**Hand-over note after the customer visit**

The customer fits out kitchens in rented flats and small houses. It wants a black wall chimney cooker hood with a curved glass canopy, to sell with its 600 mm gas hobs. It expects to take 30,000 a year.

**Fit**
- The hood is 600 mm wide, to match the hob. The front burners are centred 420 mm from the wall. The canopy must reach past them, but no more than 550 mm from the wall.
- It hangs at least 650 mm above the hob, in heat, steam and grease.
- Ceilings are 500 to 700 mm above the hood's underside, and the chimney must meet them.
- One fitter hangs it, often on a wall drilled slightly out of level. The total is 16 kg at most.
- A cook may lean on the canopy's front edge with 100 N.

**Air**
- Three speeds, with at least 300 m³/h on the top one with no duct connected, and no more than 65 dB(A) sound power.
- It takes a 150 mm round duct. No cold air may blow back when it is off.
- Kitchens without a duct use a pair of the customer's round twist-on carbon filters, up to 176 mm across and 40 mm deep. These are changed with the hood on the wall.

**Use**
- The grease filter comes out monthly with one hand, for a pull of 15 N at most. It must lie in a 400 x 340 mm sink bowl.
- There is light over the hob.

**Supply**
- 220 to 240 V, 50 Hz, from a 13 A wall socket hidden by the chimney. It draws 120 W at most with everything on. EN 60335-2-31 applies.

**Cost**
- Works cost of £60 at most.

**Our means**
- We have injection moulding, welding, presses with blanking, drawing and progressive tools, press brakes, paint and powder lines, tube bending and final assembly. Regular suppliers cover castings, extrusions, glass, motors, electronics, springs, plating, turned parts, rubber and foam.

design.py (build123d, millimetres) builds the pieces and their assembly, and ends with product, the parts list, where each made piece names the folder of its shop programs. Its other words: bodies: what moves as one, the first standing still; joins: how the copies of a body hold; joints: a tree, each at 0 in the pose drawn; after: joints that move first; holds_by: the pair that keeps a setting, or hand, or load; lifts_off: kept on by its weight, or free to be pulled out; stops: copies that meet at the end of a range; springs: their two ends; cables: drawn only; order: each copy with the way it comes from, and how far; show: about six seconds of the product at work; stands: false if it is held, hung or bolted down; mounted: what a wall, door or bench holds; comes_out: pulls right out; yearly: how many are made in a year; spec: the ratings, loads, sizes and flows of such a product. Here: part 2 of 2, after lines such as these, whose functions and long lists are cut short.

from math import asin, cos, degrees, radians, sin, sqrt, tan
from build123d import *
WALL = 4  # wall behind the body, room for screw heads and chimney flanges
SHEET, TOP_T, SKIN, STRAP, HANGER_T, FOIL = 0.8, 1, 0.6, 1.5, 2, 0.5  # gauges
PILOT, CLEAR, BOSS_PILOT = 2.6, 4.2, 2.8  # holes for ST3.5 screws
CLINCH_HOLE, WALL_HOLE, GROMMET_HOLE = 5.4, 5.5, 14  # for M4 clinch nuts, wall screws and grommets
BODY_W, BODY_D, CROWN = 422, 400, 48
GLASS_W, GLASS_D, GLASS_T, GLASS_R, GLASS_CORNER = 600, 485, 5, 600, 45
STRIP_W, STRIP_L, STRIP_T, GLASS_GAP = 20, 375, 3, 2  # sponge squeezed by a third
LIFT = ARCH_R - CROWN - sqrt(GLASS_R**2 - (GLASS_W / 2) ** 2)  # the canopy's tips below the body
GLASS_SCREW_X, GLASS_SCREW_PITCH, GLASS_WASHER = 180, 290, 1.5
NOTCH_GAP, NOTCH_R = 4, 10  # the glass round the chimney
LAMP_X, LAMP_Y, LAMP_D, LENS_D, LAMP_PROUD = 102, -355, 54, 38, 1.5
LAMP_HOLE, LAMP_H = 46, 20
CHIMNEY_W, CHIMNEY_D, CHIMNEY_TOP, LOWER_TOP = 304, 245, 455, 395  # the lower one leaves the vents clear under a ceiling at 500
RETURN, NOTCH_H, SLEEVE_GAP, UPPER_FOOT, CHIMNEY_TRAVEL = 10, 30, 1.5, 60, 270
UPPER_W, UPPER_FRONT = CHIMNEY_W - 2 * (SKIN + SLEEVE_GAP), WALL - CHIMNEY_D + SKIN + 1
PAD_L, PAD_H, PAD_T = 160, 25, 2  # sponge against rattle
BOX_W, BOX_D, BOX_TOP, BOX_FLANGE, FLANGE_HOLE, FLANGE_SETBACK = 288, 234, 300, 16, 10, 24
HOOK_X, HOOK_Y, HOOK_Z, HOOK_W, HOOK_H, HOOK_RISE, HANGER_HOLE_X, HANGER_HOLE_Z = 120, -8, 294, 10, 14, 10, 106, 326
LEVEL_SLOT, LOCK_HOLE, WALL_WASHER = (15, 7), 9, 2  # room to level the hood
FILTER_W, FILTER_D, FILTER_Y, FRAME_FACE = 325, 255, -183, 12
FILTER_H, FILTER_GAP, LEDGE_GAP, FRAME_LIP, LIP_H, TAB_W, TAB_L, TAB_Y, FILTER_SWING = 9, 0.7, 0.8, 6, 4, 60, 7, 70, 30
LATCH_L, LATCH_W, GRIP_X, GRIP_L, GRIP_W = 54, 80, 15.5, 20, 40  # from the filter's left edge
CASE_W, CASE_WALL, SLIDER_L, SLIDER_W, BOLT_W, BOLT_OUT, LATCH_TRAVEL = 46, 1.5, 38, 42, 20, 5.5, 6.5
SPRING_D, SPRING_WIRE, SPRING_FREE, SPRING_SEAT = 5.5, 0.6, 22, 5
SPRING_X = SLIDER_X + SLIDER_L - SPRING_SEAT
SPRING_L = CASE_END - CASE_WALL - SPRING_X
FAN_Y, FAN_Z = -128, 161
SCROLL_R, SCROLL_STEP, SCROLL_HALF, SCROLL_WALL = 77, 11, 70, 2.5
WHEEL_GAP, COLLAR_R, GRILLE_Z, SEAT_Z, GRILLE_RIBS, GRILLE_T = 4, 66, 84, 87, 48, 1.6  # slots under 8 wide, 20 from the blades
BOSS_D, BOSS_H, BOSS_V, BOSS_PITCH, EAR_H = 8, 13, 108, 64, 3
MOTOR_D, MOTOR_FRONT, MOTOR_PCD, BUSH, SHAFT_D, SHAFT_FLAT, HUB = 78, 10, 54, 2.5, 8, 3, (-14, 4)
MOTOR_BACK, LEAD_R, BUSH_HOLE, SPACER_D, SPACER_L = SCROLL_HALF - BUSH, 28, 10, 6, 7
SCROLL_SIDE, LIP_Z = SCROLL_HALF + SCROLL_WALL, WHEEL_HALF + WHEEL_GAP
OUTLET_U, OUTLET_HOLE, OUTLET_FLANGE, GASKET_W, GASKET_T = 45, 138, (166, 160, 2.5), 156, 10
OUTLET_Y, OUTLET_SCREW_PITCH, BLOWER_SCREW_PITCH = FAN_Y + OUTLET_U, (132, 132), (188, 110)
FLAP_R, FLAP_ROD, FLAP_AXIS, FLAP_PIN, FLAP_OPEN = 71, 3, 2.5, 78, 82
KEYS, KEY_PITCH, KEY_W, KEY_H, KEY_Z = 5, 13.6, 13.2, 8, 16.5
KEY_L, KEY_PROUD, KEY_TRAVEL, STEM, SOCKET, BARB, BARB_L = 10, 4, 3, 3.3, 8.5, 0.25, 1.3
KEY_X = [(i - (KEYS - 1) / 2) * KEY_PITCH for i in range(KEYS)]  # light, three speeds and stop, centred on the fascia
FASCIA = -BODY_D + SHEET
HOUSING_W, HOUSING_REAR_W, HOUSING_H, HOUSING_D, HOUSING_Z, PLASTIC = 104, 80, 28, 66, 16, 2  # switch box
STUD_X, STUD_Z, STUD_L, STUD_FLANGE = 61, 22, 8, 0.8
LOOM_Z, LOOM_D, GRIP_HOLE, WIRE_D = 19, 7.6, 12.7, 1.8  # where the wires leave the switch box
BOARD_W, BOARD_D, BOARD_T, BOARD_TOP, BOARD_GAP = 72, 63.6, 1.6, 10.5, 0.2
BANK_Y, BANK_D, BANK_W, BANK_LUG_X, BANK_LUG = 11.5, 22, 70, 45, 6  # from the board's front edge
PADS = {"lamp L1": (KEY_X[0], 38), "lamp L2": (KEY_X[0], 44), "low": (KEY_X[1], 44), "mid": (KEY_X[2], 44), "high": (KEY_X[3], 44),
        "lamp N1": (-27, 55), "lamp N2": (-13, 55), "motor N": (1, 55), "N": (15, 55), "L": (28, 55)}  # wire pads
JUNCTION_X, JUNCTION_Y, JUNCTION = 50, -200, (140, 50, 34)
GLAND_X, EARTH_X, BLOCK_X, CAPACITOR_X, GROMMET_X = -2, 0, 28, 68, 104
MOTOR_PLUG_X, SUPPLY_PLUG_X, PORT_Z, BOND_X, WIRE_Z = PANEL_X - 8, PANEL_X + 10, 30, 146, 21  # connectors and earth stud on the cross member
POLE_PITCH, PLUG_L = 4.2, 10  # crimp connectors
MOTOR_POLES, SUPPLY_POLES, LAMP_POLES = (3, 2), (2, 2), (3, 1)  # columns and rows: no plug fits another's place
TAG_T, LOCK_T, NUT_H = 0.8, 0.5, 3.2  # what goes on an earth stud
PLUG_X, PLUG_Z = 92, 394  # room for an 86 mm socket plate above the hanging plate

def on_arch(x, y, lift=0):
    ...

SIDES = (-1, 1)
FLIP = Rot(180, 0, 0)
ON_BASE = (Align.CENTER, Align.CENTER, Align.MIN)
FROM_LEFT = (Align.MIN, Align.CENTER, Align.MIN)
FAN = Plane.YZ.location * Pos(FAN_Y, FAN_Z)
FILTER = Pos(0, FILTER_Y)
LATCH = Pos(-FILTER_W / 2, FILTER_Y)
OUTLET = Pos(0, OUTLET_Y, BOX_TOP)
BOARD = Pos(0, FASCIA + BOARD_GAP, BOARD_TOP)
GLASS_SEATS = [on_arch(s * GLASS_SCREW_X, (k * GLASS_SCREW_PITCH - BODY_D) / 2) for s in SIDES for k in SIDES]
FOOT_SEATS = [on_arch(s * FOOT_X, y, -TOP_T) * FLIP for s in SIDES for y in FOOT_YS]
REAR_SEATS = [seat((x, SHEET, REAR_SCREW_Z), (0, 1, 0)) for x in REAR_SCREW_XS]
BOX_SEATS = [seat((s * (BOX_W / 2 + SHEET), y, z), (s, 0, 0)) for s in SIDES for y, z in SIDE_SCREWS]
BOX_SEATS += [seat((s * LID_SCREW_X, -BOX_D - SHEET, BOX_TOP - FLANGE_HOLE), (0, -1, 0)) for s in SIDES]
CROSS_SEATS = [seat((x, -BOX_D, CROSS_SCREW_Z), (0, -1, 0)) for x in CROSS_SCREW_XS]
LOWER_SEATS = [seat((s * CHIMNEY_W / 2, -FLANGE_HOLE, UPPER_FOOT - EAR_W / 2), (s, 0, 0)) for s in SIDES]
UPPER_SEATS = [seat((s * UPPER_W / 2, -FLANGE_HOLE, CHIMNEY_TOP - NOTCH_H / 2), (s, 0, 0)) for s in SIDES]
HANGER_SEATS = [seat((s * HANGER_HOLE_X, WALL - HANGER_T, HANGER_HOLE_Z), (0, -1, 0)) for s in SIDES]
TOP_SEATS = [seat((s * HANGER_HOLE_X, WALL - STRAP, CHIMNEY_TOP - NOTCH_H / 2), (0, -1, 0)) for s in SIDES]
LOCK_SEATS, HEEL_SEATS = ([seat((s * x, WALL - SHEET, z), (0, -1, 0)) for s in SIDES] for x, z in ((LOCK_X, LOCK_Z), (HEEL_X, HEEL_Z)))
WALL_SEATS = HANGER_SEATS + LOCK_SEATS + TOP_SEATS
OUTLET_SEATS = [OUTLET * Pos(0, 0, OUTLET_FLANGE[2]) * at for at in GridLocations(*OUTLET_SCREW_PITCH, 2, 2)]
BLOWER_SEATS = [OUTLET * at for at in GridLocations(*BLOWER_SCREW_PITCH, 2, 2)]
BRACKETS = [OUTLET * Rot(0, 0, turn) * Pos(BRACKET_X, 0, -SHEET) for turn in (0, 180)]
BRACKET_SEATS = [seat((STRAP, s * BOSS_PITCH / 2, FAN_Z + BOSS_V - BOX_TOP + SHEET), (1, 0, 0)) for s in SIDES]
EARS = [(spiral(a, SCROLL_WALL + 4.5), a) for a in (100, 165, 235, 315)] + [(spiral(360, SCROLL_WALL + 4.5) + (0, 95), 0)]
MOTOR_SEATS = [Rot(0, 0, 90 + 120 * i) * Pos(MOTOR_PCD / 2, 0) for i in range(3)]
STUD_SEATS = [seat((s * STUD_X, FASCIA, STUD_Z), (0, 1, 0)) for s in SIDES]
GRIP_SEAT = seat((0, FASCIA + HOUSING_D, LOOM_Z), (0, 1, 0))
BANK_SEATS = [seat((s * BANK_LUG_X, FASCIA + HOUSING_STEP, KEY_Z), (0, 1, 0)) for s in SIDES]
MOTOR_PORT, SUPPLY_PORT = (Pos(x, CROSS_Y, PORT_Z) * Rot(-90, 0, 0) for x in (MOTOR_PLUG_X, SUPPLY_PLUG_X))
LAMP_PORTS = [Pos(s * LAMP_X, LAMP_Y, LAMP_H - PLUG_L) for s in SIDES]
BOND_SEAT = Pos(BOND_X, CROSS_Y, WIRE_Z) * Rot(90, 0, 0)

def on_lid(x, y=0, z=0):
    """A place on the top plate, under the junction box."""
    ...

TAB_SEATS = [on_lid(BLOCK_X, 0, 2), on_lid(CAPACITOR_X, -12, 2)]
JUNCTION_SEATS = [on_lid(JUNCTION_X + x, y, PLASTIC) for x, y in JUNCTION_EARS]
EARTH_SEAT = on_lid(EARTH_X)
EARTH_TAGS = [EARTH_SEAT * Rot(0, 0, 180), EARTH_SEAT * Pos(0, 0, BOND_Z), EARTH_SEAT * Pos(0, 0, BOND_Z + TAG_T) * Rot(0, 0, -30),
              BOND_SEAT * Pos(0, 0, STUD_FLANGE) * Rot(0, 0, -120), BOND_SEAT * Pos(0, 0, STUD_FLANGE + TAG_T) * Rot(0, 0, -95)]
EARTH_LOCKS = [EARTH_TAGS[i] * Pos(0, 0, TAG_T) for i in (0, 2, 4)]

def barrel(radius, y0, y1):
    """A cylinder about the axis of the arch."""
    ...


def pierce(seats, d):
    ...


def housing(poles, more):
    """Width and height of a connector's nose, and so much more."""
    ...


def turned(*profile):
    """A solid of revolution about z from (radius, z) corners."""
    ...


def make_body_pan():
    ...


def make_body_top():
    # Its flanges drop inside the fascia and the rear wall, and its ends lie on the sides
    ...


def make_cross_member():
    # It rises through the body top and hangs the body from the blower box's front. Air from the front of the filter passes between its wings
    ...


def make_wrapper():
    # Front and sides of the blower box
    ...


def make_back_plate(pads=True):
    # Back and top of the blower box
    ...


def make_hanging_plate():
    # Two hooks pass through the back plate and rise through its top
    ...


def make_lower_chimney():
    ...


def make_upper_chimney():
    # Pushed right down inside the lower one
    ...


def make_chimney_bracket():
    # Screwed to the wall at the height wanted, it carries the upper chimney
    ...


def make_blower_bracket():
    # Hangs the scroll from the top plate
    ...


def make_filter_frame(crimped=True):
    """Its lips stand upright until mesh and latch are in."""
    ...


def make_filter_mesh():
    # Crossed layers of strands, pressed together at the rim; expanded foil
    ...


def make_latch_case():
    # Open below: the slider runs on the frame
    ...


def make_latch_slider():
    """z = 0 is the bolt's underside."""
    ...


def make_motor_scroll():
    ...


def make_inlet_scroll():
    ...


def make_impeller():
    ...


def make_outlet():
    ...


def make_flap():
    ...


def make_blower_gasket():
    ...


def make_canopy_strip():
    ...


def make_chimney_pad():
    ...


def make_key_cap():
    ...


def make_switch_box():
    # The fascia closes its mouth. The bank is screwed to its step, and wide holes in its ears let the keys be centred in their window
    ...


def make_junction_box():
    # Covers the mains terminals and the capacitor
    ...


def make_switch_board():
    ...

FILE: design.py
# Bought parts

def make_canopy():
    with BuildPart() as glass:
        with BuildSketch(Plane.XY.offset(-CROWN)) as plan:
            Rectangle(GLASS_W, GLASS_D, align=(Align.CENTER, Align.MAX))
            fillet(plan.vertices().group_by(Axis.Y)[0], GLASS_CORNER)
            fillet(plan.vertices().group_by(Axis.Y)[-1], 8)
            RectangleRounded(CHIMNEY_W + 2 * NOTCH_GAP, 2 * (CHIMNEY_D - WALL + NOTCH_GAP), NOTCH_R, mode=Mode.SUBTRACT)
        extrude(amount=3 * CROWN)
        add(barrel(GLASS_R + GLASS_T, 1, -GLASS_D - 1), mode=Mode.INTERSECT)
        add(barrel(GLASS_R, 1, -GLASS_D - 1), mode=Mode.SUBTRACT)
        with Locations(*GLASS_SEATS):
            Cylinder(4, 20, mode=Mode.SUBTRACT)
    return glass.part

def make_lamp_housing():
    r, lens, hole, low = LAMP_D / 2, LENS_D / 2, LAMP_HOLE / 2 - 0.2, -LAMP_PROUD
    with BuildPart() as lamp:
        add(turned((0, LAMP_H), (0, 2), (lens, 2), (lens, low), (lens + 1.5, low), (lens + 2, low + 1), (r - 3, low + 1),
                   (r - 2.5, low + 0.4), (r, -0.6), (r, 0), (hole, 0), (hole, 0.6), (lens + 1.5, 0.6), (lens + 1.5, LAMP_H)))
        with BuildSketch(Plane.XZ):  # spring clips
            Polygon((lens + 1, LAMP_H - 1), (hole + 0.9, SHEET), (hole + 0.4, SHEET), (lens + 0.5, LAMP_H - 1), align=None)
            mirror(about=Plane.YZ)
        extrude(amount=3, both=True)
        with Locations(Rot(0, 0, -45) * Pos(r - 2, 0, low)):  # prising notch
            Box(5, 7, 2 * LAMP_PROUD - 0.6, mode=Mode.SUBTRACT)
        with Locations((0, 0, LAMP_H - PLUG_L)):  # inlet
            add(make_connector_plug(LAMP_POLES, 0.1), mode=Mode.SUBTRACT)
    return lamp.part


def make_motor():
    with BuildPart() as motor:
        add(turned((5.1, MOTOR_FRONT), (14, MOTOR_FRONT), (16, MOTOR_FRONT + 4), (MOTOR_D / 2 - 4, MOTOR_FRONT + 4), (MOTOR_D / 2, MOTOR_FRONT + 8),
                   (MOTOR_D / 2, MOTOR_BACK - 3), (MOTOR_D / 2 - 3, MOTOR_BACK), (0, MOTOR_BACK), (0, MOTOR_BACK - 5), (5.1, MOTOR_BACK - 5)))
        with Locations(*[Pos(0, 0, MOTOR_BACK) * at for at in MOTOR_SEATS]):
            Cylinder(2, 22, mode=Mode.SUBTRACT)
    return motor.part


def make_motor_shaft():
    with BuildPart() as shaft:
        add(turned((0, MOTOR_BACK - 5.1), (5.05, MOTOR_BACK - 5.1), (5.05, HUB[1]), (SHAFT_D / 2, HUB[1]), (SHAFT_D / 2, HUB[0] + 0.5),
                   (3, HUB[0] + 0.5), (3, HUB[0] - 11), (0, HUB[0] - 11)))
        with Locations((SHAFT_FLAT, 0, HUB[0])):
            Box(4, 10, HUB[1] - HUB[0], align=FROM_LEFT, mode=Mode.SUBTRACT)
    return shaft.part


def make_switch_bank():
    with BuildPart() as bank:
        with Locations((0, BANK_Y)):
            Box(BANK_W, BANK_D, 2 * (KEY_Z - BOARD_TOP), align=(Align.CENTER, Align.MIN, Align.MIN))
        with BuildSketch(Plane.XZ.offset(-BANK_Y)):  # two tapped lugs
            with Locations((0, KEY_Z - BOARD_TOP)):
                SlotCenterToCenter(2 * BANK_LUG_X, 7)
                with GridLocations(2 * BANK_LUG_X, 0, 2, 1):
                    Circle(1.5, mode=Mode.SUBTRACT)
        extrude(amount=-BANK_LUG)
        with Locations(*[(x, BANK_Y, KEY_Z - BOARD_TOP) for x in KEY_X]):
            Box(STEM + 0.2, 2 * (8 + KEY_TRAVEL), STEM + 0.2, mode=Mode.SUBTRACT)
    return bank.part


def make_switch_stem():
    with BuildPart() as stem:
        Box(STEM, KEY_PROUD + SHEET + BOARD_GAP - (KEY_L - SOCKET) + BANK_Y + 8, STEM, align=(Align.CENTER, Align.MIN, Align.CENTER))
        with Locations(*[(s * STEM / 2, SOCKET - BARB_L + 1) for s in SIDES]):  # neck for the cap
            Box(2 * BARB + 0.1, 2, STEM, mode=Mode.SUBTRACT)
    return stem.part


def make_connector_plug(poles, play=0):
    """Its nose, with a catch on each side, enters down to z = 0."""
    w, h = housing(poles, 2 * play)
    with BuildPart() as plug:
        Box(w, h, PLUG_L, align=ON_BASE)
        with Locations((0, 0, PLUG_L / 2)):
            Box(w + 1, 3 + 2 * play, 2 + 2 * play)
        with Locations((0, 0, PLUG_L)):
            Box(*housing(poles, 2), 7, align=ON_BASE)
    return plug.part


def make_connector_header(poles):
    """It snaps into a panel that lies on z = 0."""
    w, h = housing(poles, 2)
    with BuildPart() as header:
        Box(w, h, 2 * PLUG_L)
        Box(w + 3, h, 1.5, align=(Align.CENTER, Align.CENTER, Align.MAX))
        with Locations((0, 0, TOP_T + 0.2)):
            Box(w + 1.2, 4, 1.5, align=ON_BASE)
        add(make_connector_plug(poles, 0.1), mode=Mode.SUBTRACT)
    return header.part


def make_terminal_block():
    with BuildPart() as block:
        Box(16, 26, 14, align=ON_BASE)
        with Locations((0, 0, 2)):
            Cylinder(4, 12, align=ON_BASE, mode=Mode.SUBTRACT)
        pierce([(0, 0)], CLEAR)
    return block.part


def make_capacitor():
    with BuildPart() as capacitor:
        Box(10, 14, 2, align=ON_BASE)
        pierce([(0, 0)], CLEAR)
        with Locations((0, 14)):
            Box(37, 15, 25, align=ON_BASE)
    return capacitor.part


def make_plug():
    """BS 1363 pins, along z."""
    with BuildPart() as plug:
        with BuildSketch():
            RectangleRounded(50, 50, 10)
        extrude(amount=-21)
        with Locations((0, 11.1)):
            Box(4, 8, 22.7, align=ON_BASE)
        with Locations((-11.1, -11.1), (11.1, -11.1)):
            Box(6.35, 4, 17.7, align=ON_BASE)
    return plug.part


def make_earth_tag():
    with BuildPart() as tag:
        Cylinder(4, TAG_T, align=ON_BASE)
        Box(4, 14, TAG_T, align=(Align.CENTER, Align.MIN, Align.MIN))
        pierce([(0, 0)], 4.3)
    return tag.part


def make_loom_grip():
    bore, hole = LOOM_D / 2, GRIP_HOLE / 2 - 0.05
    return turned((bore, -PLASTIC - 3), (hole - 0.5, -PLASTIC - 3), (hole + 0.45, -PLASTIC), (hole, -PLASTIC), (hole, 0), (hole + 1, 0), (hole + 1, 4), (bore, 4))


def make_screw(d, length, head_d, head_h, point=0.0, socket=0.0):
    r, tip = d / 2, [(d / 10, -length), (d / 2, point - length)] if point else [(d / 2, -length)]
    with BuildPart() as screw:
        add(turned((0, -length), *tip, (r, 0), (head_d / 2, 0), (head_d / 2, head_h * (0.2 if socket else 0.55)), (head_d / 3, head_h), (0, head_h)))
        with BuildSketch(Plane.XY.offset(head_h)):
            if socket:
                RegularPolygon(socket / 2, 6, major_radius=False)
            else:
                Rectangle(d, d / 4)
                Rectangle(d / 4, d)
        extrude(amount=-head_h / 2, mode=Mode.SUBTRACT)
    return screw.part


def make_weld_stud(d, flange):
    return turned((0, 0), (flange / 2, 0), (flange / 2, STUD_FLANGE), (d / 2, STUD_FLANGE), (d / 2, STUD_L), (0, STUD_L))


def make_nut(d, flats, h, collar=0.0):
    with BuildPart() as nut:
        with BuildSketch():
            RegularPolygon(flats / 2, 6, major_radius=False)
        extrude(amount=h)
        if collar:
            Cylinder(flats * 0.46, h + collar, align=ON_BASE)
        Cylinder(d / 2, 4 * h, mode=Mode.SUBTRACT)
    return nut.part


def make_ring(bore, d, h):
    return turned((bore / 2, 0), (d / 2, 0), (d / 2, h), (bore / 2, h))


def make_grommet(bore, hole, d, panel, lip):
    return turned((bore / 2, -lip), (d / 2, -lip), (d / 2, 0), (hole / 2, 0), (hole / 2, panel), (d / 2, panel), (d / 2, panel + lip), (bore / 2, panel + lip))


if __name__ == "__main__":
    H = Pos(0, 0, LIFT)
    screw, long_screw, short_screw = (make_screw(3.5, length, 6.6, 2.9, 2.8) for length in (9.5, 13, 6.5))
    wall_screw, glass_screw, motor_screw = make_screw(4.8, 38, 9.1, 4, 3.8), make_screw(4, 12, 7.6, 2.2, socket=2.5), make_screw(4, 16, 8, 3.1)
    clinch_nut = turned((2, -0.9), (2.7, -0.9), (2.7, 0), (3.95, 0), (3.95, 2), (2, 2))
    gland = turned((3.25, -8), (6, -8), (6, 0), (8.4, 0), (8.4, 3.5), (6, 3.5), (6, 5.5), (8.4, 5.5), (8.4, 16), (6, 22), (3.25, 22))
    lens = turned((0, -LAMP_PROUD), (LENS_D / 2, -LAMP_PROUD), (LENS_D / 2, 2), (0, 2))
    wall_plug = turned((1.75, 0), (3, 0), (3, -30), (1.75, -30))
    stud, earth_stud = make_weld_stud(3, 4.5), make_weld_stud(4, 8)
    cap, stem, flap, lamp, bracket = make_key_cap(), make_switch_stem(), make_flap(), make_lamp_housing(), make_blower_bracket()
    strip, pad, bush = make_canopy_strip(), make_chimney_pad(), make_grommet(SPACER_D, BUSH_HOLE, 12, SCROLL_WALL, BUSH)
    lock_washer, tag, lamp_plug = make_ring(4.3, 8, LOCK_T), make_earth_tag(), make_connector_plug(LAMP_POLES)
    on_glass = GLASS_GAP + GLASS_T
    glass_washer = make_ring(4.3, 6, on_glass) + Pos(0, 0, on_glass) * make_ring(4.3, 14, GLASS_WASHER)  # its collar bears on the body and keeps the glass off the screw
    lamps = [Pos(s * LAMP_X, LAMP_Y) for s in SIDES]
    motor_seats = [FAN * Pos(0, 0, MOTOR_BACK) * at for at in MOTOR_SEATS]

    pads = [Plane(origin=(s * UPPER_W / 2, -CHIMNEY_D / 2, UPPER_FOOT + 2 + PAD_H / 2), x_dir=(0, 1, 0), z_dir=(s, 0, 0)).location for s in SIDES]

    assembly = Compound(children=[
        H * make_body_pan(),  # Body pan-1
        H * make_body_top(),  # Body top-1
        H * make_cross_member(),  # Cross member-1
        *[H * at * Pos(0, 0, -TOP_T) * FLIP * clinch_nut for at in GLASS_SEATS],  # Clinch nut
        *[H * at * stud for at in STUD_SEATS],  # Weld stud
        H * BOND_SEAT * earth_stud,  # Earth stud-1
        *[H * on_arch(s * GLASS_SCREW_X, -BODY_D / 2) * strip for s in SIDES],  # Canopy strip
        H * make_canopy(),  # Glass canopy-1
        *[H * at * glass_washer for at in GLASS_SEATS],  # Canopy washer
        *[H * at * Pos(0, 0, on_glass + GLASS_WASHER) * glass_screw for at in GLASS_SEATS],  # Canopy screw
        *[H * at * lamp for at in lamps],  # Lamp housing
        *[H * at * lens for at in lamps],  # LED lamp
        *[H * at * lamp_plug for at in LAMP_PORTS],  # Lamp connector
        H * MOTOR_PORT * make_connector_header(MOTOR_POLES),  # Motor header-1
        H * MOTOR_PORT * make_connector_plug(MOTOR_POLES),  # Motor connector-1
        H * SUPPLY_PORT * make_connector_header(SUPPLY_POLES),  # Supply header-1
        H * SUPPLY_PORT * make_connector_plug(SUPPLY_POLES),  # Supply connector-1
        H * Pos(0, FASCIA, HOUSING_Z) * Rot(90, 180, 0) * make_switch_box(),  # Switch box-1
        *[H * at * Pos(0, 0, PLASTIC) * make_ring(3.2, 9, 0.8) for at in STUD_SEATS],  # Stud washer
        *[H * at * Pos(0, 0, PLASTIC + 0.8) * make_nut(3, 5.5, 2.4, 1.6) for at in STUD_SEATS],  # Stud nut
        H * GRIP_SEAT * make_loom_grip(),  # Loom grip-1
        H * BOARD * Pos(0, 0, -BOARD_T) * make_switch_board(),  # Switch board-1
        H * BOARD * make_switch_bank(),  # Switch bank-1
        *[H * at * make_screw(3, PLASTIC + BANK_LUG, 5.6, 2.4) for at in BANK_SEATS],  # Bank screw
        *[H * Pos(x, -BODY_D - KEY_PROUD + KEY_L - SOCKET, KEY_Z) * stem for x in KEY_X],  # Switch stem
        *[H * Pos(x, -BODY_D - KEY_PROUD + KEY_L, KEY_Z) * Rot(90, 0, 0) * cap for x in KEY_X],  # Key cap
        H * make_wrapper(),  # Wrapper-1
        H * make_back_plate(),  # Back plate-1
        *[H * at * short_screw for at in FOOT_SEATS],  # Foot screw
        *[H * at * short_screw for at in CROSS_SEATS + REAR_SEATS + BOX_SEATS],  # Box screw
        H * FAN * make_motor_scroll(),  # Motor scroll-1
        H * FAN * make_inlet_scroll(),  # Inlet scroll-1
        *[H * FAN * Pos(at) * Pos(0, 0, -EAR_H) * FLIP * long_screw for at, _ in EARS],  # Scroll screw
        H * FAN * make_motor(),  # Motor-1
        H * FAN * make_motor_shaft(),  # Motor shaft-1
        *[H * at * Pos(0, 0, BUSH) * bush for at in motor_seats],  # Motor bush
        *[H * at * make_ring(4.3, SPACER_D, SPACER_L) for at in motor_seats],  # Motor spacer
        *[H * at * Pos(0, 0, SPACER_L) * make_ring(4.3, 12, 1) for at in motor_seats],  # Motor washer
        *[H * at * Pos(0, 0, SPACER_L + 1) * lock_washer for at in motor_seats],  # Motor lock washer
        *[H * at * Pos(0, 0, SPACER_L + 1 + LOCK_T) * motor_screw for at in motor_seats],  # Motor screw
        H * FAN * make_impeller(),  # Impeller-1
        H * FAN * Pos(0, 0, HUB[0]) * FLIP * make_ring(6.4, 12, 1.6),  # Impeller washer-1
        H * FAN * Pos(0, 0, HUB[0] - 1.6) * FLIP * make_nut(6, 10, 5.2, 1.8),  # Impeller nut-1
        *[H * at * bracket for at in BRACKETS],  # Blower bracket
        *[H * at * hole * long_screw for at in BRACKETS for hole in BRACKET_SEATS],  # Bracket screw
        *[H * at * screw for at in BLOWER_SEATS],  # Blower screw
        H * OUTLET * Pos(0, 0, -SHEET - GASKET_T) * make_blower_gasket(),  # Blower gasket-1
        H * OUTLET * make_outlet(),  # Outlet-1
        *[H * OUTLET * Rot(0, 0, turn) * Pos(0, FLAP_AXIS, FLAP_ROD / 2) * flap for turn in (0, 180)],  # Flap
        *[H * at * screw for at in OUTLET_SEATS],  # Outlet screw
        H * TAB_SEATS[0] * Pos(0, 0, -2) * make_terminal_block(),  # Terminal block-1
        H * TAB_SEATS[1] * Pos(0, 0, -2) * make_capacitor(),  # Capacitor-1
        H * on_lid(GROMMET_X, 0, -1) * make_grommet(10, GROMMET_HOLE, 17, 1, 1.5),  # Grommet-1
        H * EARTH_SEAT * Pos(0, 0, -SHEET) * FLIP * make_screw(4, 12, 8, 3.1),  # Earth screw-1
        *[H * at * tag for at in EARTH_TAGS],  # Earth tag
        *[H * at * lock_washer for at in EARTH_LOCKS],  # Earth washer
        *[H * at * Pos(0, 0, LOCK_T) * make_nut(4, 7, NUT_H) for at in EARTH_LOCKS],  # Earth nut
        H * on_lid(JUNCTION_X) * make_junction_box(),  # Junction box-1
        H * on_lid(GLAND_X, 0, JUNCTION[2]) * gland,  # Cord gland-1
        H * on_lid(GLAND_X, 0, JUNCTION[2] - PLASTIC) * FLIP * make_nut(12, 18, 6),  # Gland nut-1
        *[H * at * screw for at in TAB_SEATS + JUNCTION_SEATS],  # Junction screw
        H * Pos(PLUG_X, WALL, PLUG_Z) * Rot(90, 180, 0) * make_plug(),  # Plug-1
        H * make_hanging_plate(),  # Hanging plate-1
        *[H * Pos(0, WALL - at.position.Y) * at * wall_plug for at in WALL_SEATS],  # Wall plug
        *[H * at * make_ring(5.3, 15, WALL_WASHER) for at in HANGER_SEATS + LOCK_SEATS],  # Wall washer
        *[H * at * Pos(0, 0, WALL_WASHER) * wall_screw for at in HANGER_SEATS + LOCK_SEATS],  # Wall screw
        *[H * at * wall_screw for at in TOP_SEATS],  # Wall screw
        H * make_lower_chimney(),  # Lower chimney-1
        H * make_upper_chimney(),  # Upper chimney-1
        H * make_chimney_bracket(),  # Chimney bracket-1
        *[H * at * pad for at in pads],  # Chimney pad
        *[H * at * short_screw for at in LOWER_SEATS + UPPER_SEATS],  # Chimney screw
        H * FILTER * make_filter_frame(),  # Filter frame-1
        H * FILTER * Pos(0, 0, FOIL) * make_filter_mesh(),  # Filter mesh-1
        H * LATCH * Pos(0, 0, FOIL) * make_latch_case(),  # Latch case-1
        H * LATCH * Pos(0, 0, LIP_H) * make_latch_slider(),  # Latch slider-1
        H * LATCH * Pos(SPRING_X, 0, LIP_H) * Rot(0, 90, 0) * make_ring(SPRING_D - 2 * SPRING_WIRE, SPRING_D, SPRING_L),  # Latch spring-1
    ])


def spot(x, y, z):
    """A point of the hood as it hangs."""
    return [x, y, z + LIFT]


def copies(name, last, first=1):
    return [f"{name}-{i}" for i in range(first, last + 1)]


def made(name, material, finish, **more):
    return {name: {"folder": name.lower().replace(" ", "_"), "material": material, "finish": finish, **more}}


def thread(male, d, pitch, start, end):
    return {"male": male, "d": d, "pitch": pitch, "from": list(start), "to": list(end)}


def put(names, way=None, travel=30, **more):
    return {"put": [names] if isinstance(names, str) else names, **({"from": list(way), "travel": travel} if way else {}), **more}


def driven(name, seats, first=1):
    """One step a screw, each along its own axis."""
    return [put(f"{name}-{first + i}", Plane(at).z_dir, 18) for i, at in enumerate(seats)]


def wire(colour, *points, d=WIRE_D):
    ends = [points[0], *points, points[-1]]
    ways = [(Vector(b) - Vector(a)).normalized() for a, b in zip(ends, ends[2:])]
    return {"d": d, "finish": f"{colour} plastic", "through": [["hood", spot(*p), list(way)] for p, way in zip(points, ways)]}


def bundled(hole, i, count, *heights):
    """Wire i of a bundle, on its way through a hole."""
    return [tuple((hole * Rot(0, 0, 360 * i / count) * Pos(0.29 * count, 0, z)).position) for z in heights]


def from_board(name):
    """A wire's run from its pad, out through the switch box's grip."""
    x, y = PADS[name]
    return [(x, FASCIA + y, BOARD_TOP), (0.9 * x, FASCIA + y - 1, LOOM_Z - 2), *bundled(GRIP_SEAT, list(PADS).index(name), len(PADS), -13, -8, 3, 8)]


def pole(port, poles, i, *heights):
    """The wire of a connector's pole i, at these heights along it."""
    return [tuple((port * list(GridLocations(POLE_PITCH, POLE_PITCH, *poles))[i] * Pos(0, 0, z)).position) for z in heights]


def header_pole(port, poles, i):
    return pole(port, poles, i, -PLUG_L - 18, -PLUG_L - 6, -PLUG_L)


def plug_pole(port, poles, i, lead=6):
    return pole(port, poles, i, PLUG_L + 7, PLUG_L + 7 + lead)


def lid(x, y, z):
    return tuple(on_lid(x, y, z).position)


def riser(i):
    """A wire's run up through the grommet in the top plate."""
    return bundled(on_lid(GROMMET_X), i, 7, -30, -8, 8)


def motor_lead(i):
    """Out of the motor's back, flat over the ribs and through the notch in the collar."""
    flat = [((i - 3) * (WIRE_D + 0.1), -r, z) for r, z in ((LEAD_R + 6, SEAT_Z - 2), (LEAD_R + 14, SEAT_Z - 1.5), (COLLAR_R, SEAT_Z - 1.5), (COLLAR_R + 8, SEAT_Z - 2))]
    return bundled(FAN * Pos(0, -LEAD_R), i, 7, MOTOR_BACK, SCROLL_SIDE + 5) + [tuple((FAN * Pos(p)).position) for p in flat]


def up_front(i):
    """A wire's run up the front of the blower box, close beside the scroll and clear of the carbon filter's way."""
    x, y = SCROLL_SIDE + 3 + 2 * (i % 3), -222 - 2 * (i // 3)
    return [(x, y, 85), (x, y, 110), (x, y, 200), *riser(i)]


def tail(i):
    """Where a wire is crimped to an earth tag."""
    return [tuple((EARTH_TAGS[i] * Pos(0, y, z)).position) for y, z in ((12, TAG_T), (17, 5))]


GLAND_MOUTH = lid(GLAND_X, 0, JUNCTION[2] - 8)
TAPS = (("white", "low"), ("red", "mid"), ("black", "high"), ("blue", "motor N"))
CABLES = [
    wire("white", (PLUG_X, WALL - 10, PLUG_Z - 25), (PLUG_X, -30, PLUG_Z - 50), (PLUG_X, -140, PLUG_Z - 30), lid(60, 10, 100), lid(GLAND_X, 0, 80), lid(GLAND_X, 0, 60), lid(GLAND_X, 0, 45), GLAND_MOUTH, d=6.5),
    wire("green", GLAND_MOUTH, lid(GLAND_X - 8, 0, 18), lid(EARTH_X - 12, -14, 14), *tail(0)[::-1]),  # longest, so that it pulls out last
    wire("green", *plug_pole(SUPPLY_PORT, SUPPLY_POLES, 2), (SUPPLY_PLUG_X + 8, -204, 45), *up_front(1), lid(GROMMET_X - 10, 18, 26), lid(BLOCK_X, 19, 22), *tail(1)[::-1]),
    wire("green", *tail(3), (BOND_X + 4, -255, WIRE_Z), (SUPPLY_PLUG_X + 16, -272, PORT_Z), *header_pole(SUPPLY_PORT, SUPPLY_POLES, 2)),
    wire("green", *motor_lead(6), (SCROLL_SIDE + 5, -150, 68), *up_front(2), lid(GROMMET_X - 12, 17, 22), lid(BLOCK_X, 18, 18), *tail(2)[::-1]),
    *[wire("green", *plug_pole(at, LAMP_POLES, 1, 3), (s * LAMP_X, LAMP_Y + 15, LAMP_H + 10), (s * (LAMP_X - 12), -318 + s * 2, WIRE_Z + 8), (BOND_X - 10, -290 + s * 2, WIRE_Z + 3),
           (BOND_X + 12, -260, WIRE_Z - 2), *tail(4)[::-1]) for at, s in zip(LAMP_PORTS, SIDES)],
    *[wire(colour, GLAND_MOUTH, lid(GLAND_X + 8, s * 5, 17), lid(BLOCK_X - 8, s * 8, 7)) for colour, s in (("brown", -1), ("blue", 1))],
    *[wire(colour, *plug_pole(SUPPLY_PORT, SUPPLY_POLES, k), (SUPPLY_PLUG_X + 6, -202 + s * 2, 42), *up_front(i), lid(GROMMET_X - 12, s * 15, 14), lid(BLOCK_X + 20, s * 15, 12), lid(BLOCK_X + 8, s * 8, 7))
      for colour, k, i, s in (("brown", 0, 5, -1), ("blue", 1, 0, 1))],
    *[wire(colour, *from_board(name), (SUPPLY_PLUG_X - 16, -300 - 2 * i, WIRE_Z + 3), *header_pole(SUPPLY_PORT, SUPPLY_POLES, i)) for i, (colour, name) in enumerate((("brown", "L"), ("blue", "N")))],
    *[wire(colour, *from_board(name), (MOTOR_PLUG_X - 12, -290 - 2 * i, WIRE_Z + 3), *header_pole(MOTOR_PORT, MOTOR_POLES, i)) for i, (colour, name) in enumerate(TAPS)],
    *[wire(colour, *plug_pole(MOTOR_PORT, MOTOR_POLES, i), (MOTOR_PLUG_X + 8 + 2 * i, -160, 40), (SCROLL_SIDE + 3, -132 + 2 * i, 56), *motor_lead(i + 1)[::-1]) for i, (colour, _) in enumerate(TAPS)],
    *[wire("yellow", *motor_lead(i), (SCROLL_SIDE + 5 + s * 2, -150, 72), *up_front(k), lid(GROMMET_X - 8, 2 + s * 3, 18), lid(CAPACITOR_X + 18.5, 2 + s * 3, 20))
      for i, k, s in ((5, 4, -1), (0, 3, 1))],  # on push-on tabs
    *[wire(colour, *from_board(f"lamp {core}{n}"), (s * 45, -305 + k, LOOM_Z + 8), (s * LAMP_X, -300 + k, LAMP_H + 7), (s * LAMP_X + 2 * k, LAMP_Y + 15, LAMP_H + 10), *plug_pole(at, LAMP_POLES, i, 3)[::-1])
      for n, s, at in zip((1, 2), SIDES, LAMP_PORTS) for colour, core, i, k in (("brown", "L", 0, -2), ("blue", "N", 2, 2))],  # slack lets a lamp be drawn out and unplugged
]

UP, DOWN, LEFT, RIGHT, FRONT, BACK = (0, 0, 1), (0, 0, -1), (-1, 0, 0), (1, 0, 0), (0, -1, 0), (0, 1, 0)
BLACK, ZINC, GREY, DARK = "#232323 paint", "zinc steel", "grey plastic", "#303030 plastic"
STEEL, GALVANISED = "steel DC01", "galvanised steel DX51D"
MOTOR = "capacitor motor 230 V 100 W, three speeds, with thermal protector and earth lead"
LAMP = "LED downlight 230 V 1.5 W with spring clips and an earthed three-pin inlet"
BANK = "five-key push switch bank 250 V 4 A: one push-push, three interlocked, one release"

FILTER_PIVOT = spot(FILTER_W / 2 + FILTER_GAP, FILTER_Y, 2 * SHEET)  # where the frame's heel bears on the lip
KEY_NAMES = ["light key", "low key", "mid key", "high key", "stop key"]

product = {
    "name": "Chimney cooker hood with curved glass canopy",
    "yearly": 30000,
    "pieces": {
        **made("Body pan", STEEL, BLACK), **made("Body top", STEEL, BLACK), **made("Cross member", STEEL, BLACK),
        **made("Lower chimney", STEEL, BLACK), **made("Upper chimney", STEEL, BLACK),
        **made("Wrapper", GALVANISED, ZINC), **made("Back plate", GALVANISED, ZINC), **made("Hanging plate", GALVANISED, ZINC),
        **made("Chimney bracket", GALVANISED, ZINC), **made("Blower bracket", GALVANISED, ZINC),
        **made("Filter frame", "aluminium 3003-H14", "#2c2c2c paint", set=True),
        **made("Latch case", "PA6", DARK), **made("Latch slider", "acetal (POM)", DARK), **made("Latch spring", "stainless steel 304", "stainless steel"),
        **made("Motor scroll", "PP V0", GREY), **made("Inlet scroll", "PP V0", GREY), **made("Impeller", "PP V0", "white plastic"),
        **made("Outlet", "PP V0", GREY), **made("Flap", "PP V0", "white plastic"),
        **made("Key cap", "ABS", "satin chrome"), **made("Switch box", "PA6-GF30 V0", DARK), **made("Junction box", "ABS V0", DARK),
        **made("Switch board", "FR4", "green plastic"),
        # Closed-cell NBR sponge, which bears grease
        **made("Canopy strip", "foam", "black foam"), **made("Blower gasket", "foam", "black foam"), **made("Chimney pad", "foam", "black foam"),
        "Glass canopy": {"bought": "toughened smoked glass 5 mm, bent, notched, drilled and edge-ground", "material": "glass", "finish": "smoked glass"},
        "Filter mesh": {"bought": "expanded aluminium grease mesh, three layers", "material": "aluminium", "finish": "#343434 paint", "grams": 110},
        "Motor": {"bought": MOTOR, "material": "steel", "finish": ZINC, "grams": 1400,
                  "threads": [thread(False, 4, 0.7, (at * Pos(0, 0, MOTOR_BACK)).position, (at * Pos(0, 0, MOTOR_BACK - 11)).position) for at in MOTOR_SEATS]},
        "Motor shaft": {"bought": MOTOR, "material": "steel", "finish": "steel", "threads": [thread(True, 6, 1, (0, 0, HUB[0] + 0.5), (0, 0, HUB[0] - 11))]},
        "Motor bush": {"bought": "rubber grommet 6 x 10 x 2.5", "material": "rubber NBR", "finish": "black rubber"},
        **{name: {"bought": size, "material": "steel", "finish": ZINC} for name, size in {
            "Motor spacer": "spacer 4.3 x 6 x 7", "Motor washer": "large washer 4.3 x 12 x 1", "Stud washer": "large washer 3.2 x 9 x 0.8", "Wall washer": "heavy washer 5.3 x 15 x 2",
            "Motor lock washer": "serrated lock washer 4.3 x 8 x 0.5", "Earth washer": "serrated lock washer 4.3 x 8 x 0.5"}.items()},
        "Loom grip": {"bought": "snap-in strain relief bush for a 12.7 hole", "material": "PA6", "finish": DARK},
        "Grommet": {"bought": "rubber grommet 10 x 14 x 1", "material": "rubber NBR", "finish": "black rubber"},
        "Lamp housing": {"bought": LAMP, "material": "steel", "finish": "satin chrome", "grams": 25},
        "LED lamp": {"bought": LAMP, "material": "PC", "finish": "#e8ecff plastic", "grams": 8},
        "Switch bank": {"bought": BANK, "material": "PA6", "finish": DARK, "grams": 30,
                        "threads": [thread(False, 3, 0.5, *[(s * BANK_LUG_X, BANK_Y + y, KEY_Z - BOARD_TOP) for y in (BANK_LUG, 0)]) for s in SIDES]},
        "Switch stem": {"bought": BANK, "material": "PA6", "finish": "white plastic"},
        "Terminal block": {"bought": "two-way terminal block 250 V 10 A", "material": "PA6", "finish": "white plastic", "grams": 8},
        **{name: {"bought": f"{kind}, 4.2 mm pitch, 250 V 9 A", "material": "PA6 V0", "finish": "white plastic"} for name, kind in {
            "Supply header": "four-way panel connector with pin terminals", "Supply connector": "four-way latching connector with socket terminals",
            "Motor header": "six-way panel connector with socket terminals", "Motor connector": "six-way latching connector with pin terminals",
            "Lamp connector": "three-way latching socket for a 1.5 W LED downlight"}.items()},
        "Capacitor": {"bought": "motor run capacitor 3 uF 450 V", "material": "PBT", "finish": DARK, "grams": 25},
        "Plug": {"bought": "BS 1363 mains plug with 3 A fuse, on a three-core cord", "material": "PVC", "finish": "white plastic", "grams": 50},
        "Earth tag": {"bought": "ring terminal M4, tinned", "material": "brass", "finish": "tin"},
        "Weld stud": {"bought": "weld stud M3 x 8", "material": "mild steel S235", "finish": "steel", "threads": [thread(True, 3, 0.5, (0, 0, STUD_FLANGE), (0, 0, STUD_L))]},
        "Earth stud": {"bought": "stainless weld stud M4 x 8 with a wide flange, for earthing", "material": "stainless steel 304", "finish": "stainless steel", "threads": [thread(True, 4, 0.7, (0, 0, STUD_FLANGE), (0, 0, STUD_L))]},
        "Canopy washer": {"bought": "nylon shoulder washer 4.3 x 14 x 1.5, collar 6 x 7", "material": "PA6", "finish": DARK},
        **{name: {"bought": "TAPPING 3.5x6.5"} for name in ("Foot screw", "Box screw", "Chimney screw")},
        **{name: {"bought": "TAPPING 3.5x9.5"} for name in ("Blower screw", "Outlet screw", "Junction screw")},
        **{name: {"bought": "TAPPING 3.5x13"} for name in ("Scroll screw", "Bracket screw")},
        "Wall screw": {"bought": "TAPPING 4.8x38"},
        "Wall plug": {"bought": "nylon wall plug 6 x 30", "material": "PA6", "finish": GREY},
        "Canopy screw": {"bought": "ISO7380 M4x12"},  # with a locking patch
        **{name: {"bought": size} for name, size in {
            "Clinch nut": "CLINCH M4", "Stud nut": "ISO10511 M3", "Bank screw": "ISO7045 M3x8", "Motor screw": "ISO7045 M4x16",
            "Impeller washer": "ISO7089 M6", "Impeller nut": "ISO7040 M6", "Earth screw": "ISO7045 M4x12", "Earth nut": "ISO4032 M4",
            "Cord gland": "GLAND M12", "Gland nut": "ISO4035 M12x1.5"}.items()},
    },
    "bodies": {
        "hood": ["Body pan-1"],
        "rotor": ["Motor shaft-1", "Impeller-1", "Impeller washer-1", "Impeller nut-1"],
        "rear flap": ["Flap-1"], "front flap": ["Flap-2"],
        "filter": ["Filter frame-1", "Filter mesh-1", "Latch case-1", "Latch spring-1"], "slider": ["Latch slider-1"],
        "upper chimney": ["Upper chimney-1", "Chimney bracket-1", *copies("Chimney pad", 2), *copies("Chimney screw", 4, 3), *copies("Wall screw", 6, 5), *copies("Wall plug", 6, 5)],
        **{name: [f"Switch stem-{i}", f"Key cap-{i}"] for i, name in enumerate(KEY_NAMES, 1)},
    },
    "joins": [
        ["Body top-1", "Body pan-1", "weld"],  # spot welds through its flanges, with a flat electrode on the fascia
        ["Cross member-1", "Body top-1", "weld"],  # two tacks under each wing
        *[[name, "Body pan-1", "weld"] for name in copies("Weld stud", 2)], ["Earth stud-1", "Cross member-1", "weld"],  # capacitor discharge
        *[[name, "Body top-1", "press"] for name in copies("Clinch nut", 4)],
        *[[name, "Body top-1", "glue"] for name in copies("Canopy strip", 2)],  # self-adhesive, as are pads and gasket
        *[[name, "Upper chimney-1", "glue"] for name in copies("Chimney pad", 2)],
        ["Blower gasket-1", "Back plate-1", "glue"],
        *[[name, "Body pan-1", "snap"] for name in copies("Lamp housing", 2)],
        *[[name, "Motor scroll-1", "snap"] for name in copies("Motor bush", 3)],
        ["Grommet-1", "Back plate-1", "snap"], ["Loom grip-1", "Switch box-1", "snap"],
        *[[f"{name} header-1", other, "snap"] for name in ("Motor", "Supply") for other in ("Cross member-1", f"{name} connector-1")],
        *[[f"Lamp connector-{i}", f"Lamp housing-{i}", "snap"] for i in (1, 2)],
        ["Switch bank-1", "Switch board-1", "solder"],
        *[[f"Key cap-{i}", f"Switch stem-{i}", "snap"] for i in range(1, KEYS + 1)],
        ["Filter frame-1", "Filter mesh-1", "crimp"], ["Filter frame-1", "Latch case-1", "crimp"],
    ],
    "joints": [
        {"name": "fan", "type": "hinge", "on": "hood", "moves": "rotor", "at": spot(0, FAN_Y, FAN_Z), "axis": RIGHT},
        *[{"name": name, "type": "hinge", "on": "hood", "moves": name, "at": spot(0, OUTLET_Y + s * FLAP_AXIS, BOX_TOP + FLAP_ROD / 2), "axis": [s, 0, 0],
           "range": [0, FLAP_OPEN], "holds_by": "load"} for name, s in (("rear flap", 1), ("front flap", -1))],
        *[{"name": name, "type": "slide", "on": "hood", "moves": name, "at": spot(x, -BODY_D, KEY_Z), "axis": BACK, "range": [0, KEY_TRAVEL]} for name, x in zip(KEY_NAMES, KEY_X)],
        # The filter has no hinge: it tilts in the hand while its two tabs slide in their slots, and is then drawn out
        {"name": "filter", "type": "hinge", "on": "hood", "moves": "filter", "at": FILTER_PIVOT, "axis": FRONT,
         "range": [0, FILTER_SWING], "after": {"latch": LATCH_TRAVEL}, "lifts_off": True, "holds_by": ["Latch slider-1", "Body pan-1"]},
        {"name": "latch", "type": "slide", "on": "filter", "moves": "slider", "at": spot(GRIP_X - FILTER_W / 2, FILTER_Y, LIP_H), "axis": RIGHT, "range": [0, LATCH_TRAVEL]},
        # Right down, it rests on the back plate's ears; at any other height the bracket's two wall screws hold it, driven where it is set
        {"name": "chimney", "type": "slide", "on": "hood", "moves": "upper chimney", "at": spot(0, -CHIMNEY_D / 2, CHIMNEY_TOP), "axis": UP,
         "range": [0, CHIMNEY_TRAVEL], "comes_out": True, "holds_by": ["Upper chimney-1", "Back plate-1"]},
    ],
    "stops": [
        *[{"joint": name, "at": at, "between": [f"Flap-{i}", other]} for i, name in ((1, "rear flap"), (2, "front flap")) for at, other in ((0, "Back plate-1"), (FLAP_OPEN, "Outlet-1"))],
        *[{"joint": "latch", "at": at, "between": ["Latch slider-1", "Latch case-1"]} for at in (0, LATCH_TRAVEL)],
        {"joint": "chimney", "at": 0, "between": ["Upper chimney-1", "Back plate-1"]},
    ],
    "springs": [{"copy": "Latch spring-1", "from": ["slider", spot(SPRING_X - FILTER_W / 2, FILTER_Y, LIP_H)], "to": ["filter", spot(SPRING_X + SPRING_L - FILTER_W / 2, FILTER_Y, LIP_H)]}],
    "cables": CABLES,
    "order": [
        {"group": "keys", "steps": [put("Switch board-1"), put(["Switch bank-1", *copies("Switch stem", KEYS)], UP), put(copies("Key cap", KEYS), FRONT),
                                    put("Switch box-1", BACK, 80), put(copies("Bank screw", 2), BACK, 60), put("Loom grip-1", BACK)]},  # wired and tested with its loom
        *[{"group": f"lamp {i}", "steps": [put([f"Lamp housing-{i}", f"LED lamp-{i}"]), put(f"Lamp connector-{i}", UP)]} for i in (1, 2)],  # plugged in below its hole
        {"group": "blower", "steps": [
            put("Motor scroll-1"), put(copies("Motor bush", 3), RIGHT), put(copies("Motor spacer", 3), RIGHT), put(["Motor-1", "Motor shaft-1"], LEFT, 100),
            put(copies("Motor washer", 3), RIGHT), put(copies("Motor lock washer", 3), RIGHT), put(copies("Motor screw", 3), RIGHT),
            put("Impeller-1", LEFT, 150), put("Impeller washer-1", LEFT, 60), put("Impeller nut-1", LEFT, 60), put("Inlet scroll-1", LEFT, 80), put(copies("Scroll screw", len(EARS)), LEFT),
            put("Blower bracket-1", RIGHT), put("Blower bracket-2", LEFT), put(copies("Bracket screw", 2), RIGHT), put(copies("Bracket screw", 4, 3), LEFT)]},
        {"group": "junction", "steps": [put("Junction box-1"), put("Cord gland-1", UP), put("Gland nut-1", DOWN, 40)]},
        {"group": "back", "steps": [
            put("Back plate-1"), put("Blower gasket-1", DOWN), put("Grommet-1", UP), put("Earth screw-1", DOWN),
            *[put(f"Earth {name}", UP) for name in ("tag-1", "washer-1", "nut-1", "tag-2", "tag-3", "washer-2", "nut-2")],
            put("@blower", DOWN, 300), put(copies("Blower screw", 4), UP), put(copies("Flap", 2), UP), put("Outlet-1", UP), put(copies("Outlet screw", 4), UP),
            put(["Terminal block-1", "Capacitor-1"], UP), put(copies("Junction screw", 2), UP), put("@junction", UP, 50), put(copies("Junction screw", 4, 3), UP)]},
        {"group": "grease filter", "steps": [put("Latch case-1"), put("Latch slider-1", DOWN), put("Latch spring-1", DOWN), put("Filter mesh-1", UP), put("Filter frame-1", DOWN)]},
        {"group": "sleeve", "steps": [put("Upper chimney-1"), put("Chimney bracket-1", UP), *driven("Chimney screw", UPPER_SEATS, 3), put("Chimney pad-1", LEFT), put("Chimney pad-2", RIGHT)]},
        {"group": "roof", "steps": [put("Body top-1"), *driven("Clinch nut", [at * FLIP for at in GLASS_SEATS]), put("Cross member-1", DOWN, 60), put("Earth stud-1", FRONT)]},
        {"group": "cabinet", "steps": [
            put("Body pan-1"), put(copies("Weld stud", 2), BACK), put("@roof", UP, 60),  # powder coated here, with threads and earth seat masked
            put("@keys", path=[[0, 10, 0], [0, 0, 10], [-20, 95, 0], [0, 0, -60]]), *[put(copies(name, 2), path=[[0, 120, 0], [0, 0, -60]]) for name in ("Stud washer", "Stud nut")],
            *[put(name, path=[[0, -30, 0], [0, 0, -60]]) for name in ("Motor header-1", "Supply header-1")],
            *[put(name, FRONT) for name in ("Earth tag-4", "Earth tag-5", "Earth washer-3", "Earth nut-3")],
            put("@lamp 1", DOWN, 40), put("@lamp 2", DOWN, 40), put(copies("Canopy strip", 2), UP),
            put("Wrapper-1", UP), *driven("Foot screw", FOOT_SEATS), put("@back", UP, 300), *driven("Box screw", CROSS_SEATS + REAR_SEATS + BOX_SEATS),
            put(["Motor connector-1", "Supply connector-1"], path=[[0, 20, 0], [0, 0, -60]])]},
        put(copies("Wall plug", 6)), put("Hanging plate-1", FRONT), *[put(copies(name, 2), FRONT, 40) for name in ("Wall washer", "Wall screw")],
        put("@cabinet", path=[[0, 0, HOOK_RISE + 1], [0, -40, 0]]),
        *[put(copies(name, 4, 3), path=[[0, -130, 0], [0, 0, -130]]) for name in ("Wall washer", "Wall screw")], put("Plug-1", FRONT),
        # Under a ceiling the bracket goes up first, and both chimneys are sprung open and pushed on from the front
        put("Lower chimney-1", UP, 450), *driven("Chimney screw", LOWER_SEATS), put("@sleeve", UP, 420), put(copies("Wall screw", 6, 5), path=[[0, -45, 0], [0, 0, 40]]),
        put("Glass canopy-1", path=[[0, 0, 3], [0, -260, 0]]), *driven("Canopy washer", GLASS_SEATS), *driven("Canopy screw", GLASS_SEATS),
        # The body's lip cams the sprung bolt back as the filter swings shut
        put("@grease filter", turn={"at": FILTER_PIVOT, "axis": FRONT, "angle": FILTER_SWING},
            path=[[-2 * TAB_L * cos(radians(FILTER_SWING)), 0, -2 * TAB_L * sin(radians(FILTER_SWING))], [0, 0, -30]]),
    ],
    "show": [
        {"move": {"light key": KEY_TRAVEL}, "seconds": 0.4}, {"light": True, "seconds": 0.6}, {"move": {"mid key": KEY_TRAVEL}, "seconds": 0.4},
        {"move": {"fan": 720, "rear flap": FLAP_OPEN, "front flap": FLAP_OPEN}, "seconds": 1}, {"move": {"fan": 2160}, "seconds": 1, "steady": True},
        {"move": {"stop key": KEY_TRAVEL, "mid key": 0}, "seconds": 0.3}, {"move": {"stop key": 0, "fan": 2520, "rear flap": 0, "front flap": 0}, "seconds": 0.6},
        {"move": {"latch": LATCH_TRAVEL}, "seconds": 0.4}, {"move": {"filter": FILTER_SWING}, "seconds": 0.8}, {"move": {"filter": 0}, "seconds": 0.6}, {"move": {"latch": 0}, "seconds": 0.2},
        {"move": {"chimney": CHIMNEY_TRAVEL}, "seconds": 1},
    ],
    "stands": False,
    "mounted": ["Hanging plate-1", "Back plate-1", *copies("Wall screw", 4)],  # and a wall socket holds the plug
    "spec": {"volts": 230, "watts": 103, "size": [GLASS_W, None, None],
             "loads": [{"on": "Glass canopy-1", "newtons": 100, "way": DOWN, "at": spot(0, 10 - GLASS_D, CROWN + GLASS_GAP + GLASS_T)}],  # a hand on the canopy's edge
             "flows": [{"of": "air", "bar": 0.003, "in": spot(0, FILTER_Y, FILTER_H / 2), "out": spot(0, OUTLET_Y - 35, BOX_TOP - 3),
                        "open": {"rear flap": FLAP_OPEN, "front flap": FLAP_OPEN}}]},
}
